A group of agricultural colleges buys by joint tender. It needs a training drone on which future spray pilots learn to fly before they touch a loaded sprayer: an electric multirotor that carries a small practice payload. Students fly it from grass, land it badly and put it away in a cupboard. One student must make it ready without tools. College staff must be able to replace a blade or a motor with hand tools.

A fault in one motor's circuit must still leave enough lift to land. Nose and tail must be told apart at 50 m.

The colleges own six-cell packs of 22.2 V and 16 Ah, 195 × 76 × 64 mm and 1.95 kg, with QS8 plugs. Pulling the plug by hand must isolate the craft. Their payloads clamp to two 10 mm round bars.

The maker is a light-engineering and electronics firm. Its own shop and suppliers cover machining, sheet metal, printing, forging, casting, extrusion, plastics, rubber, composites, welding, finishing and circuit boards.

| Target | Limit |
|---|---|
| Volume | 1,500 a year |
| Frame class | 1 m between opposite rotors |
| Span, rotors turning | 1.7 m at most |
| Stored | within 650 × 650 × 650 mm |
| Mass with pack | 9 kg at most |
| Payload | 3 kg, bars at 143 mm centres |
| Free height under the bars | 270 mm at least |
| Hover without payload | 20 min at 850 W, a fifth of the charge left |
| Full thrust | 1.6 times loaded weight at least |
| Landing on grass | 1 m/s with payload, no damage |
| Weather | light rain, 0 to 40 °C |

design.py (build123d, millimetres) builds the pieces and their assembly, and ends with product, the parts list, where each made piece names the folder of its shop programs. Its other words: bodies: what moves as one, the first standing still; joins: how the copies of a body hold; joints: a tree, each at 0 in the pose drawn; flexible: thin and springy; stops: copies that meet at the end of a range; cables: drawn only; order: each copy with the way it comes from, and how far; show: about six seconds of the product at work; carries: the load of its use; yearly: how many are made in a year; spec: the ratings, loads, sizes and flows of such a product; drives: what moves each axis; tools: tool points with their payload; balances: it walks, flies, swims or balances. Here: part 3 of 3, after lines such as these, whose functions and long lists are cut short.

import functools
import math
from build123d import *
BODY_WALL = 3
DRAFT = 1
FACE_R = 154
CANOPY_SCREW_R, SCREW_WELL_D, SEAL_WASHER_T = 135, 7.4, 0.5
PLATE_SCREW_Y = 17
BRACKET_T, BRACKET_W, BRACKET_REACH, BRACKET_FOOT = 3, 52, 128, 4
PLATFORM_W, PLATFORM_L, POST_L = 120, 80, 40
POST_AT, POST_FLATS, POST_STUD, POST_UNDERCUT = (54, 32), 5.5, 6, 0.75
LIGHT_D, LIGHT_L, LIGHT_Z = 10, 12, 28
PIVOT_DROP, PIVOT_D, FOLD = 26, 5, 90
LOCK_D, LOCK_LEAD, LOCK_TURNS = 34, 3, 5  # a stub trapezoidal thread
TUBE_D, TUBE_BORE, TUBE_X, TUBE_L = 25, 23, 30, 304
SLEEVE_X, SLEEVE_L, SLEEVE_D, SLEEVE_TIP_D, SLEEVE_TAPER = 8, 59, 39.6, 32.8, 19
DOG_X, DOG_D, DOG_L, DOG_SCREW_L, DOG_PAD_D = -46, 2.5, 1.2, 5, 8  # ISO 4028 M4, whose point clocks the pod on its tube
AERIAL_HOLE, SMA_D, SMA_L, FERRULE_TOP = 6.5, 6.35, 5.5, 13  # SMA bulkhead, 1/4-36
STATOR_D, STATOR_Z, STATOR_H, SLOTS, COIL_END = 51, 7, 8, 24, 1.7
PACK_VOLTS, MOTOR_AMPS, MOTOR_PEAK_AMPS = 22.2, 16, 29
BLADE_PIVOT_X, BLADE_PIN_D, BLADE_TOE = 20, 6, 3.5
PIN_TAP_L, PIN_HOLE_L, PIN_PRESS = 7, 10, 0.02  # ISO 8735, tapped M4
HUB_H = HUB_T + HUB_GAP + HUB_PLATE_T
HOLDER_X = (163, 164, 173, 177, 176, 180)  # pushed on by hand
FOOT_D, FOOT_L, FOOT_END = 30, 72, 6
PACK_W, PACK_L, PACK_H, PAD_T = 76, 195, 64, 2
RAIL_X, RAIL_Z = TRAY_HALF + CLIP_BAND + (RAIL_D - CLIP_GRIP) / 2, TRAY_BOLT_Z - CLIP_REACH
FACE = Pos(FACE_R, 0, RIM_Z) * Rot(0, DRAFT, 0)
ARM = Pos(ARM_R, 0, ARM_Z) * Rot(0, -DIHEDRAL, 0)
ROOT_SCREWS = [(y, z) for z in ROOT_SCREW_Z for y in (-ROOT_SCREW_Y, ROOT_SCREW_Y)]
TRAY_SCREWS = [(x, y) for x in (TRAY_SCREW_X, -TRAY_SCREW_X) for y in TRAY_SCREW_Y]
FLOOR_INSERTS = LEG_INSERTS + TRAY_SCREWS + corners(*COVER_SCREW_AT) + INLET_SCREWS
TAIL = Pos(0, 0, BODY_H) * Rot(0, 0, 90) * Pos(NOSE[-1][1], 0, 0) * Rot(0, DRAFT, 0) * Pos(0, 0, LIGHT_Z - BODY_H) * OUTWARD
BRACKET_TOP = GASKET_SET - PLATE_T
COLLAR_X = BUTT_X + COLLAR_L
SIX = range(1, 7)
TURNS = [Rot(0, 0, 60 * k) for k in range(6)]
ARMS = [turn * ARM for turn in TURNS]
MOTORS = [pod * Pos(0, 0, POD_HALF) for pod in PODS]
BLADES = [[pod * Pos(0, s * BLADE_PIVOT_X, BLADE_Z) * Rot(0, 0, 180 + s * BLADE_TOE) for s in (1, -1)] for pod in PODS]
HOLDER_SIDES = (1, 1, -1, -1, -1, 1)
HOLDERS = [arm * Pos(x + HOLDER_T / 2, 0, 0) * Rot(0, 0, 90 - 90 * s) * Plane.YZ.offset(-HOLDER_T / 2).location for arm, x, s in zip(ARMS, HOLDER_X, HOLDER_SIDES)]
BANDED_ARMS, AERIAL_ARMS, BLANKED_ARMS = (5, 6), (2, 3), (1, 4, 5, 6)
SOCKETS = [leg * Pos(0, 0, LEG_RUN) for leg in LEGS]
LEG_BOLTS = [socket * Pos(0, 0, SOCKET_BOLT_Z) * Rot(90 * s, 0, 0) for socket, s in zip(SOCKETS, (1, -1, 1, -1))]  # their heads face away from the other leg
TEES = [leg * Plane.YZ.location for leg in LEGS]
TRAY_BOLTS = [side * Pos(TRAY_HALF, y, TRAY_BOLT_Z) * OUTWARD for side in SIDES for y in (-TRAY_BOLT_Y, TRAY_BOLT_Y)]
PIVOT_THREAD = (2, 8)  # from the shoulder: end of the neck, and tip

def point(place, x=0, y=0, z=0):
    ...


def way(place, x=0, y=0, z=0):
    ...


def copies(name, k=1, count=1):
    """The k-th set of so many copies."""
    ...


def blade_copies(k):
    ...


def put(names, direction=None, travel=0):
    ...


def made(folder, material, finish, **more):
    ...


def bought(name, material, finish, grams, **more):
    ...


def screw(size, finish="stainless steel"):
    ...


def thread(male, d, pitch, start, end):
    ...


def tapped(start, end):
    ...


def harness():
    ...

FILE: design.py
def arm_bodies(k):
    fixed = [f"{n}-{k}" for n in ("Knuckle", "Arm tube", "Lead grommet", "Tube pin", "Pod", "Speed controller", "Pod cap", "Motor base", "Stator", "Windings",
                                  "Dog screw", "Phase socket", "Phase plug", "Phase seal", "Cap seal", "Heat pad")]
    fixed += copies("Friction washer", k, 2) + copies("Clamp screw", k, 2) + copies("Pod cap screw", k, 3) + copies("Motor screw", k, 4) + copies("Bearing outer ring", k, 2)
    fixed += [f"Heading sleeve-{n}" for n, arm in enumerate(BANDED_ARMS, 1) if arm == k]
    fixed += [f"{name}-{n}" for n, arm in enumerate(AERIAL_ARMS, 1) if arm == k for name in ("Aerial", "Aerial nut")]
    fixed += [f"Blanking plug-{n}" for n, arm in enumerate(BLANKED_ARMS, 1) if arm == k]
    turning = [f"{n}-{k}" for n in ("Bell", "Yoke", "Magnet ring", "Motor shaft", "Bearing spacer", "Shim", "Shaft clip", "Hub", "Hub plate")]
    turning += [copy for n in ("Bearing inner ring", "Hub screw", "Blade pin", "Blade screw", "Blade washer") for copy in copies(n, k, 2)] + copies("Disc spring", k, 4)
    first, second = blade_copies(k)
    return {f"arm {k}": fixed, f"sleeve {k}": [f"Lock sleeve-{k}"], f"rotor {k}": turning, f"blade {k}a": [first], f"blade {k}b": [second], f"holder {k}": [f"Blade holder-{k}"]}


BLADE_OPEN = 90 + BLADE_TOE
UNLOCKED = 360 * LOCK_TURNS
HOLDER_RUNS = {k: x - SLEEVE_X - SLEEVE_L for k, x in zip(SIX, HOLDER_X)}


def arm_joints(k):
    arm, motor, freed = ARMS[k - 1], MOTORS[k - 1], {f"holder {k}": HOLDER_RUNS[k]}
    joints = [
        # The lock sleeve draws the knuckle against the root; unlocked, the friction washers hold the arm until a hand folds it down to its heel
        {"name": f"fold {k}", "type": "hinge", "on": "frame", "moves": f"arm {k}", "at": point(arm, z=-PIVOT_DROP), "axis": way(arm, y=1), "range": [0, FOLD],
         "after": {f"lock {k}": UNLOCKED}, "holds_by": [f"Knuckle-{k}", f"Arm root-{k}"]},
        # The sleeve's thread runs on the root; once off it, the sleeve folds with the arm and is free to slide along the tube
        {"name": f"lock {k}", "type": "screw", "on": f"arm {k}", "moves": f"sleeve {k}", "at": point(arm, COLLAR_X), "axis": way(arm, 1), "pitch": LOCK_LEAD,
         "range": [0, UNLOCKED], "comes_out": True},
        {"name": f"holder {k}", "type": "slide", "on": f"arm {k}", "moves": f"holder {k}", "at": point(HOLDERS[k - 1]), "axis": way(arm, -1), "range": [0, HOLDER_RUNS[k]],
         "holds_by": [f"Blade holder-{k}", f"Arm tube-{k}"]},
        {"name": f"rotor {k}", "type": "hinge", "on": f"arm {k}", "moves": f"rotor {k}", "at": point(motor, z=STATOR_Z), "axis": way(motor, z=1 if k % 2 else -1), "after": freed}]
    for side, place, name, spring, sense in zip("ab", BLADES[k - 1], blade_copies(k), copies("Disc spring", k, 4), (-1, 1)):
        joints.append({"name": f"blade {k}{side}", "type": "hinge", "on": f"rotor {k}", "moves": f"blade {k}{side}", "at": point(place), "axis": way(place, z=sense),
                       "range": [0, 2 * BLADE_OPEN], "after": freed, "holds_by": [spring, name]})
    return joints


def arm_stops(k):
    stops = [{"joint": f"fold {k}", "at": at, "between": [f"Knuckle-{k}", f"Arm root-{k}"]} for at in (0, FOLD)]
    stops.append({"joint": f"lock {k}", "at": 0, "between": [f"Lock sleeve-{k}", f"Knuckle-{k}"]})
    stops.append({"joint": f"holder {k}", "at": HOLDER_RUNS[k], "between": [f"Blade holder-{k}", f"Lock sleeve-{k}"]})
    return stops + [{"joint": f"blade {k}{side}", "at": at, "between": [name, f"Hub-{k}"]} for side, name in zip("ab", blade_copies(k)) for at in (0, 2 * BLADE_OPEN)]


def arm_joins(k):
    pairs = [("Arm tube", "Knuckle", "glue"), ("Tube pin", "Knuckle", "press"), ("Pod", "Arm tube", "clamp"), ("Stator", "Motor base", "glue"),
             ("Yoke", "Bell", "glue"), ("Magnet ring", "Yoke", "glue"), ("Motor shaft", "Bell", "press"), ("Shaft clip", "Motor shaft", "snap"),
             ("Lead grommet", "Pod", "press"), ("Phase plug", "Motor base", "glue"), ("Phase socket", "Speed controller", "solder"),
             ("Heat pad", "Pod cap", "glue"),  # it has one adhesive face
             ("Arm plug", "Outlet", "press")]  # a plug is held by its sprung contacts
    joins = [[f"{a}-{k}", f"{b}-{k}", how] for a, b, how in pairs] + [[f"Outlet-{k}", "Power board-1", "solder"]]
    joins += [[washer, f"Knuckle-{k}", "glue"] for washer in copies("Friction washer", k, 2)]
    joins += [[pin, f"Hub-{k}", "press"] for pin in copies("Blade pin", k, 2)]
    joins += [[f"Blanking plug-{n}", f"Pod cap-{k}", "press"] for n, arm in enumerate(BLANKED_ARMS, 1) if arm == k]
    return joins + [[ring, f"Motor base-{k}", "glue"] for ring in copies("Bearing outer ring", k, 2)]


UP, DOWN, AFT, FORE = [0, 0, 1], [0, 0, -1], [0, 1, 0], [0, -1, 0]
INSERTS_BELOW = len(FLOOR_INSERTS) + 4


def body_steps():
    steps = [put("Body-1"), put(copies("Insert", 1, INSERTS_BELOW), DOWN, 18), put(copies("Insert", 1, INSERTS_BELOW + 4)[INSERTS_BELOW:], UP, 50),
             put(copies("Root bracket", 1, 6), UP, 55)]
    for k, turn in zip(SIX, TURNS):
        steps += [put(f"Arm root-{k}", way(turn * FACE, 1), 15), put(copies("Root screw", k, 4), way(turn * FACE, 1), 30)]
    return steps + [
        {"group": "power", "steps": [put("Power board-1"), put(copies("Outlet", 1, 6), UP, 15)]}, put("@power", DOWN, 30), put(copies("Power board screw", 1, 4), DOWN, 20),
        put("Bottom cover-1", DOWN, 10), put(copies("Cover screw", 1, 4), DOWN, 12), put("Battery socket-1", DOWN, 20), put(copies("Battery socket screw", 1, 2), DOWN, 12),
        put("Tail light-1", way(TAIL, z=1), 18), put("Tail light nut-1", way(TAIL, z=-1), 12)]


def gear_steps():
    """The sockets go on the bare underside, while nothing stands in the driver's way."""
    steps = [put(copies("Leg socket", 1, 4), DOWN, 10), put(copies("Leg socket screw", 1, 16), DOWN, 14)]
    for n, (socket, bolt) in enumerate(zip(SOCKETS, LEG_BOLTS), 1):
        steps += [put(f"Leg-{n}", way(socket, z=-1), 50), put(f"Leg bolt-{n}", way(bolt, z=1), 40), put(f"Leg nut-{n}", way(bolt, z=-1), 12)]
    steps += [put(copies("Tray side", 1, 2), DOWN, 10), put(copies("Tray screw", 1, len(TRAY_SCREWS)), DOWN, 12), put("Tray floor-1", DOWN, 25)]
    for n, place in zip((1, 2), TRAY_BOLTS[0::2]):
        front, rear = copies("Rail clip", n, 2)[::1 if n == 1 else -1]
        steps += [{"group": f"rail {n}", "steps": [put(f"Rail-{n}"), put(copies("Rail pin", n, 2), DOWN, 16), put(front, FORE, 35), put(rear, AFT, 65), put(f"Rail cap-{n}", AFT, 25)]},
                  put(f"@rail {n}", way(place, z=1), 20), put(copies("Tray bolt", n, 2), way(place, z=1), 20), put(copies("Tray nut", n, 2), way(place, z=-1), 10)]
    for n, place in zip((1, 2), TEES[0::2]):
        out, back, halves = way(place, z=1), way(place, z=-1), copies("Tee half", n, 4)
        steps += [put(halves[1::2], back, 20), put(f"Skid-{n}", out, 25), put(halves[0::2], out, 20), put(copies("Tee screw", n, 4) + copies("Tee bolt", n, 4), out, 40),
                  put(copies("Tee nut", n, 4) + copies("Tee bolt nut", n, 4), back, 12)]
    return steps + [put(copies("Front skid end", 1, 2), FORE, FOOT_L), put(copies("Rear skid end", 1, 2), AFT, FOOT_L)]

def arm_steps(k):
    """A pod is built and tested with its leads. Their plugs drop through the tube, over its pin, and through knuckle and root as the pod goes on."""
    arm = ARMS[k - 1]
    up, down, out, inward, left, right = way(arm, z=1), way(arm, z=-1), way(arm, 1), way(arm, -1), way(arm, y=1), way(arm, y=-1)
    lower, upper = zip(copies("Bearing outer ring", k, 2), copies("Bearing inner ring", k, 2))
    aerial = [step for n, a in enumerate(AERIAL_ARMS, 1) if a == k for step in (put(f"Aerial-{n}", down, 10), put(f"Aerial nut-{n}", up, 10))]
    blank = [put(f"Blanking plug-{n}", down, 6) for n, a in enumerate(BLANKED_ARMS, 1) if a == k]
    band = [put(f"Heading sleeve-{n}", out, TUBE_L) for n, a in enumerate(BANDED_ARMS, 1) if a == k]
    return [
        {"group": f"bell {k}", "steps": [put(f"Yoke-{k}"), put(f"Magnet ring-{k}", down, 15), put(f"Bell-{k}", up, 10), put(f"Motor shaft-{k}", up, 30)]},
        {"group": f"motor {k}", "steps": [put(f"Motor base-{k}"), put(list(lower), down, 8), put(f"Bearing spacer-{k}", up, 15), put(list(upper), up, 8),
                                          put([f"Stator-{k}", f"Windings-{k}"], up, 12), put(f"Phase plug-{k}", down, 6), put(f"Phase seal-{k}", down, 25),
                                          put(f"@bell {k}", up, 25), put(f"Shim-{k}", down, 5), put(f"Shaft clip-{k}", inward, 35)]},
        {"group": f"controller {k}", "steps": [put(f"Speed controller-{k}"), put(f"Phase socket-{k}", up, 10)]},
        {"group": f"cap {k}", "steps": [put(f"Pod cap-{k}"), *aerial, *blank, put(f"Cap seal-{k}", up, 8), put(f"Heat pad-{k}", up, 5)]},
        {"group": f"pod {k}", "steps": [put(f"Pod-{k}"), put(f"@motor {k}", up, 22), put(copies("Motor screw", k, 4), down, 35), put(f"@controller {k}", down, 22),
                                        put(f"@cap {k}", down, 12), put(copies("Pod cap screw", k, 3), down, 20), put(f"Lead grommet-{k}", inward, 52)]},
        {"group": f"tube {k}", "steps": [put(f"Arm tube-{k}"), put(f"Knuckle-{k}", inward, 40), put(f"Tube pin-{k}", left, 32),
                                         *[put(washer, side, 5) for washer, side in zip(copies("Friction washer", k, 2), (right, left))]]},
        put(f"@tube {k}", out, 35), put(f"Pivot screw-{k}", right, 38), put(f"Pivot washer-{k}", left, 10), put(f"Pivot nut-{k}", left, 10),
        {"put": [f"Lock sleeve-{k}"], "path": [way(arm, LOCK_TURNS * LOCK_LEAD), way(arm, TUBE_L + 10)], "lead": LOCK_LEAD, "at": point(arm)}, *band,
        put(f"@pod {k}", out, 55), put(f"Dog screw-{k}", up, 10), put(copies("Clamp screw", k, 2), left, 20)]


def propeller_steps(k):
    """A propeller is built on the bench, where its pins locate washers, blades and springs, and goes on the motor as one."""
    arm = ARMS[k - 1]
    up, springs = way(arm, z=1), copies("Disc spring", k, 4)
    lower, upper = blade_copies(k)[::-1 if k % 2 else 1]
    bench = [put(f"Hub-{k}"), put(copies("Blade pin", k, 2), up, 10), put(copies("Blade washer", k, 2), up, 12), put(lower, up, 15), put(upper, up, 15),
             put(springs[:2], up, 5), put(springs[2:], up, 5), put(f"Hub plate-{k}", up, 5), put(copies("Blade screw", k, 2), up, 10)]
    return [{"group": f"propeller {k}", "steps": bench}, put(f"@propeller {k}", up, 10), put(copies("Hub screw", k, 2), up, 22),
            {"put": [f"Blade holder-{k}"], "path": [way(arm, -40), way(arm, y=-50 * HOLDER_SIDES[k - 1])]}]


def closing_steps():
    return [put(copies("Arm plug", 1, 6), UP, 35), put(copies("Post", 1, 4), UP, 50), put("Platform-1", UP, 10), put(copies("Platform screw", 1, 4), UP, 12),
            put(["Flight controller-1", "Power module-1", "Receiver-1"], UP, 10), put("Top plate-1", UP, 25), put(copies("Top plate screw", 1, 12), UP, 10),
            put("Satellite unit-1", UP, 20), put("Gasket-1", UP, 25), put("Canopy-1", UP, 25),
            put(copies("Canopy washer", 1, 6), UP, 40), put(copies("Canopy screw", 1, 6), UP, 40)]


def battery_steps():
    return [put("Battery pad-1", FORE, PACK_L), put("Battery-1", FORE, PACK_L + 20), {"put": copies("Battery strap", 1, 2), "in_place": "threaded"}, put("Battery plug-1", DOWN, 15)]


def each(joint, value):
    return {f"{joint} {k}": value for k in SIX}


def blades_at(value):
    return {f"blade {k}{side}": value for k in SIX for side in "ab"}


THRUST, PAYLOAD = 32, 3  # newtons a rotor at full throttle; kg on the rails
NYLON, CAST, BLACK, ANODISED = "PA6-GF30", "aluminium A380", "black plastic", "black anodised"
WOUND_STATOR = "wound stator 51 x 8 for a brushless outrunner motor, 24 slots, 340 KV, 22 V, 29 A peak"

product = {
    "name": "Folding hexacopter, 1 m training frame for spray pilots",
    "yearly": 1500,
    "pieces": {
        "Body": made("body", NYLON, BLACK),
        "Canopy": made("canopy", "PC-ABS", "white plastic"),
        "Gasket": made("gasket", "foam", "black foam"),
        "Bottom cover": made("bottom_cover", NYLON, BLACK),
        "Top plate": made("top_plate", "phenolic laminate", BLACK),
        "Platform": made("platform", "phenolic laminate", BLACK),
        "Power board": made("power_board", "FR4", "green"),
        "Speed controller": made("speed_controller", "FR4", "green"),
        "Root bracket": made("root_bracket", "aluminium 5052-H32", "aluminium", threads=[
            *[tapped(point(Rot(0, DRAFT, 0), -BODY_WALL, y, z), point(Rot(0, DRAFT, 0), -BODY_WALL - BRACKET_T, y, z)) for y, z in ROOT_SCREWS],
            *[tapped((CANOPY_SCREW_R - FACE_R, y, BRACKET_TOP), (CANOPY_SCREW_R - FACE_R, y, BRACKET_TOP - BRACKET_T)) for y in (-PLATE_SCREW_Y, 0, PLATE_SCREW_Y)]]),
        "Arm root": made("arm_root", CAST, "black paint"),
        "Knuckle": made("knuckle", CAST, "black paint"),
        "Lock sleeve": made("lock_sleeve", NYLON, BLACK),
        "Lead grommet": made("lead_grommet", "rubber EPDM", "black rubber"),
        "Pod": made("pod", CAST, "black paint"),
        "Pod cap": made("pod_cap", CAST, "black paint"),
        # Cap seal and heat pad are soft ceramic-filled silicone of 3 W/m K, 50 Shore 00
        "Cap seal": made("cap_seal", "silicone", "dark grey rubber"),
        "Heat pad": made("heat_pad", "silicone", "grey rubber"),
        "Phase seal": made("phase_seal", "foam", "black foam"),
        "Motor base": made("motor_base", "aluminium 6061-T6", ANODISED),
        "Bell": made("bell", "aluminium 6061-T6", ANODISED),
        "Yoke": made("yoke", "mild steel S235", "black paint"),
        "Motor shaft": made("motor_shaft", "stainless steel 303", "stainless steel"),
        "Bearing spacer": made("bearing_spacer", "brass C360", "brass"),
        "Hub": made("hub", "aluminium 6061-T6", "aluminium"),
        "Hub plate": made("hub_plate", "aluminium 5052-H32", "aluminium"),
        "Blade CCW": made("blade_ccw", NYLON, "#3a3a3f plastic"),
        "Blade CW": made("blade_cw", NYLON, "#3a3a3f plastic"),
        # The holders are firm closed-cell EVA, 100 kg/m3 and 1.5 MPa
        "Blade holder": made("blade_holder", "foam", "#46464b foam"),
        "Leg socket": made("leg_socket", NYLON, BLACK),
        "Leg": made("leg", "aluminium 6061-T6", ANODISED),
        "Skid": made("skid", "aluminium 6061-T6", ANODISED),
        "Tee half": made("tee_half", NYLON, BLACK),
        "Front skid end": made("skid_end", "rubber EPDM", "#f0284f rubber"),
        "Rear skid end": made("skid_end", "rubber EPDM", "#3c3c40 rubber"),
        "Tray side": made("tray_side", "aluminium 5052-H32", ANODISED),
        "Tray floor": made("tray_floor", "aluminium 5052-H32", ANODISED),
        "Rail": made("rail", "aluminium 6061-T6", ANODISED),
        "Rail cap": made("rail_cap", "rubber EPDM", "black rubber"),
        "Battery pad": made("battery_pad", "foam", "black foam"),
        "Arm tube": bought("roll-wrapped carbon fibre tube 25 x 23, ground to h9, cut to 304 and jig-drilled at both ends", "carbon fibre and epoxy", BLACK, 36),
        "Heading sleeve": bought("heat-shrink sleeve 30 to 15, orange", "polyolefin", "#f5a878 plastic", 5),
        "Stator": bought(WOUND_STATOR, "laminated silicon steel", "steel", 54),
        "Windings": bought(WOUND_STATOR, "copper", "copper", 34),
        "Magnet ring": bought("neodymium rotor magnet ring 55.6 x 51.6 x 9, 28 poles, N45SH", "neodymium", "nickel", 20),
        "Bearing outer ring": {"bought": "BEARING 686"},
        "Bearing inner ring": {"bought": "BEARING 686"},
        "Shim": bought("shim ring 6 x 8 x 0.5, steel", "steel", "steel", 0.1),
        "Shaft clip": {"bought": "DIN6799 5", "flexible": True},
        "Tube pin": bought("slotted spring pin ISO 8752 3 x 28, heavy duty, 6.32 kN", "spring steel", "oiled spring steel", 1, flexible=True),
        "Rail pin": bought("slotted spring pin ISO 8752 3 x 14, stainless", "stainless spring steel 301", "stainless steel", 0.5, flexible=True),
        "Dog screw": bought("dog-point set screw ISO 4028 M4 x 5, A2, blackened", "stainless steel 304", "blackened steel", 0.3,
                            threads=[thread(True, 4, 0.7, (0, 0, 0), (0, 0, DOG_L - DOG_SCREW_L))]),
        "Blanking plug": bought("rubber blanking plug for a 6.5 hole", "rubber EPDM", "black rubber", 0.3),
        "Pivot screw": bought("shoulder screw 5 x 25, M4, 12.9, zinc flake", "alloy steel 12.9", "zinc steel", 6.3,
                              threads=[thread(True, 4, 0.7, *[(0, 0, -z) for z in PIVOT_THREAD])]),
        "Pivot washer": bought("thick washer DIN 7349 4.3 x 12 x 1.6, A2", "stainless steel 304", "stainless steel", 1.2),
        "Friction washer": bought("rubber washer 5.3 x 12 x 1.5, NBR 90 Shore A", "rubber NBR", "black rubber", 0.17),
        "Blade pin": bought("dowel pin with internal thread ISO 8735 6 m6 x 16, M4, hardened stainless", "stainless steel 420", "stainless steel", 2.7,
                            threads=[thread(False, 4, 0.7, (0, 0, HUB_H), (0, 0, HUB_H - PIN_TAP_L))]),
        "Blade washer": bought("nylon washer 6.4 x 12 x 1", "pa6", "white plastic", 0.09),
        "Disc spring": bought("disc spring DIN 2093 C, 12.5 x 6.2 x 0.35, 151 N", "stainless spring steel 301", "stainless steel", 0.25, flexible=True),
        "Canopy washer": {"bought": "NYLON M3"},
        "Insert": {"bought": "INSERT M3x6"},
        "Post": bought("male-female hexagon standoff M3 x 40 + 6, 5.5 across flats, brass", "brass", "brass", 8.91,
                       threads=[thread(True, 3, 0.5, (0, 0, -POST_UNDERCUT), (0, 0, -POST_STUD)), tapped((0, 0, POST_L), (0, 0, POST_L - POST_STUD))]),
        "Rail clip": bought("nylon P-clip 10 mm, 10 wide, M4, black", "pa6", BLACK, 0.85, flexible=True),
        # Every screw in a tapped hole is set with medium threadlocker, but for the canopy's, which bite on nylon washers
        "Top plate screw": screw("ISO7380 M3x5"),
        **{name: screw("ISO7380 M3x6") for name in ("Motor screw", "Platform screw")},
        **{name: screw("ISO7380 M3x8") for name in ("Canopy screw", "Power board screw", "Cover screw", "Battery socket screw", "Tray screw")},
        **{name: screw("ISO7380 M3x10") for name in ("Root screw", "Leg socket screw")},
        "Pod cap screw": screw("ISO7380 M3x12"),
        **{name: screw("ISO7380 M3x20") for name in ("Tee screw", "Hub screw")},
        "Blade screw": screw("ISO7380 M4x6"),
        **{name: screw("ISO7380 M3x35") for name in ("Leg bolt", "Tee bolt")},
        **{name: screw("ISO10511 M3") for name in ("Leg nut", "Tee nut", "Tee bolt nut")},
        "Clamp screw": screw("ISO4762 M3x14"),
        "Tray bolt": screw("ISO7380 M4x14"),
        **{name: screw("ISO10511 M4") for name in ("Pivot nut", "Tray nut")},
        "Outlet": bought("XT60 board socket, 30 A, 60 A peak", "pa6", "yellow plastic", 3.5),
        "Arm plug": bought("XT60 cable plug, 30 A, 60 A peak", "pa6", "yellow plastic", 3.5),
        "Phase socket": bought("MR30 three-pole board socket, 15 A, 30 A peak", "pa6", "yellow plastic", 1.2),
        "Phase plug": bought("MR30 three-pole plug with sheath, 15 A, 30 A peak", "pa6", "yellow plastic", 1.5),
        "Battery socket": bought("QS8 panel socket with signal pins, 110 A, 180 A peak", "pa6", BLACK, 20),
        "Battery plug": bought("QS8 anti-spark cable plug with signal pins, 110 A, 180 A peak", "pa6", BLACK, 22),
        "Battery": bought("lithium polymer battery pack 6S, 22.2 V, 16 Ah, 15 C, with protection monitor, thermistor and SMBus lead", "lithium polymer", "#26262a plastic", 1950),
        "Battery strap": bought("hook-and-loop battery strap 20 x 350", "fabric", "black fabric", 7, flexible=True),
        "Flight controller": bought("flight controller with gyroscopes, accelerometers and barometer, 8 motor outputs with telemetry, battery inputs, 5 V 2.5 W", "ABS", "#2b2b30 plastic", 70),
        "Power module": bought("power module, 12 to 60 V in, 5 V 3 A out, with voltage sensing and fuse", "ABS", "#2b2b30 plastic", 24),
        "Receiver": bought("radio receiver 2.4 GHz with telemetry, two aerials, 5 V 0.7 W", "ABS", "#2b2b30 plastic", 14),
        "Satellite unit": bought("GNSS receiver with compass, 5 V 0.5 W", "ABS", "#2b2b30 plastic", 32),
        "Tail light": bought("status LED, M10 x 0.75 panel mount, 5 V 0.3 W", "PC", "clear", 3, threads=[thread(True, LIGHT_D, 0.75, (0, 0, -LIGHT_L), (0, 0, 0))]),
        "Tail light nut": bought("panel nut M10 x 0.75", "brass", "nickel", 1.4, threads=[thread(False, LIGHT_D, 0.75, (0, 0, 0), (0, 0, 2.5))]),
        "Aerial": bought("stub aerial 2.4 GHz on an SMA bulkhead", "TPE", BLACK, 9, threads=[thread(True, SMA_D, 0.706, (0, 0, SMA_L), (0, 0, 0))]),
        "Aerial nut": bought("SMA nut 1/4-36", "brass", "brass", 0.3, threads=[thread(False, SMA_D, 0.706, (0, 0, 0), (0, 0, 1.6))]),
    },
    "bodies": {"frame": ["Body-1"], **{name: members for k in SIX for name, members in arm_bodies(k).items()}},
    "joins": [
        *[join for k in SIX for join in arm_joins(k)],
        # The inserts are knurled and melted in
        *[[insert, "Body-1", "press"] for insert in copies("Insert", 1, INSERTS_BELOW + 4)],
        *[[f"{unit}-1", "Platform-1", "glue"] for unit in ("Flight controller", "Power module", "Receiver")],
        ["Satellite unit-1", "Top plate-1", "glue"], ["Gasket-1", "Body-1", "glue"],
        ["Battery pad-1", "Tray floor-1", "glue"],
        ["Battery plug-1", "Battery socket-1", "press"],  # held by its sprung contacts
        # The straps close by hook and loop
        *[[strap, other, "tie"] for strap in copies("Battery strap", 1, 2) for other in ("Battery-1", "Tray floor-1")],
        # The sleeves are shrunk on with hot air
        *[[f"Heading sleeve-{n}", f"Arm tube-{k}", "crimp"] for n, k in enumerate(BANDED_ARMS, 1)],
        *[[f"{end} skid end-{n}", f"Skid-{n}", "press"] for end in ("Front", "Rear") for n in (1, 2)],
        *[[clip, f"Rail-{n}", "clamp"] for n in (1, 2) for clip in copies("Rail clip", n, 2)],
        *[[pin, f"Rail-{n}", "press"] for n in (1, 2) for pin in copies("Rail pin", n, 2)],
        *[[f"Rail cap-{n}", f"Rail-{n}", "press"] for n in (1, 2)],
    ],
    "joints": [joint for k in SIX for joint in arm_joints(k)],
    "stops": [stop for k in SIX for stop in arm_stops(k)],
    # 340 rpm a volt is 0.028 N m an ampere: 16 A give the rated torque and 29 A the peak.
    # Hover takes 0.25 N m at 4,200 rpm; full throttle gives 32 N for 0.66 N m at 6,800 rpm.
    "drives": [{"joint": f"rotor {k}", "by": [f"Stator-{k}", f"Magnet ring-{k}"], "rated": 0.45, "peak": 0.8, "speed": 6800 * 6} for k in SIX],
    # The payload hangs midway between the two rails under the tray's floor
    "tools": [{"on": "Tray floor-1", "at": [0, 0, RAIL_Z], "payload_kg": PAYLOAD}],
    "carries": [{"on": copies("Rail", 1, 2), "newtons": 10 * PAYLOAD}],
    "balances": True,
    # Rails
    #   22.2 V, 38 A in hover, 96 A at rated torque and 174 A at most: pack, QS8 anti-spark plug (the isolator), 8 AWG leads, power board;
    #     only leads and planes lie ahead of the arms' fuses; the fuse that must guard them at the battery socket is still missing
    #   22.2 V, 29 A at most to each arm: 40 A fuse, XT60 outlet, 14 AWG pair through the fold and the tube, speed controller
    #   5 V, 3 A: power module, fed from the power board by a 2 A fuse and a 22 AWG pair; it feeds the flight controller
    # Loads
    #   motors 1 to 6: an MR30 plug on the speed controller in the pod, which senses back-EMF; no brake or encoder.
    #     A phase conducts for two thirds of a turn: 13 A rms at rated torque and 24 A at the peak
    #   speed controllers 1 to 6: a lead with pulse, telemetry and ground from the flight controller, whose radio kill switch stops them.
    #     Each holds its current to 29 A by a shunt, derates by a thermistor, and reports current, voltage and temperature
    #   pack voltage: a yellow sense wire from the power module to the flight controller's battery input. With the sum of the
    #     six currents it gives the charge left, a warning at 21.6 V and a landing at 21 V
    #   pack monitor: cell voltages and temperature by an SMBus lead, through the plug's signal pins, to the flight controller
    #   receiver: a three-core control lead and a four-core telemetry lead to the flight controller, with 5 V and ground
    #   satellite unit with compass: a six-core lead to the flight controller, with 5 V, ground and data
    #   tail light: a pair from the flight controller's lamp output
    #   aerials: a coaxial lead each from the receiver, through arms 2 and 3
    "cables": harness(),
    "order": [*body_steps(), *gear_steps(), *[step for k in SIX for step in arm_steps(k)], *closing_steps(),
              *[step for k in SIX for step in propeller_steps(k)], *battery_steps()],
    "show": [
        {"move": each("lock", UNLOCKED), "seconds": 0.6},
        {"move": each("fold", FOLD), "seconds": 1},
        {"move": each("fold", 0), "seconds": 1},
        {"move": each("lock", 0), "seconds": 0.6},
        {"move": {f"holder {k}": run for k, run in HOLDER_RUNS.items()}, "seconds": 0.5},
        {"move": blades_at(BLADE_OPEN), "seconds": 0.8},
        {"move": each("rotor", 1800), "seconds": 3, "steady": True},
    ],
    "spec": {"grams": 7300, "volts": PACK_VOLTS, "watts": 850, "run_hours": 0.33,
             "loads": [{"on": "Pod-1", "newtons": THRUST, "way": way(ARM, z=1), "at": point(MOTORS[0])}]},
}
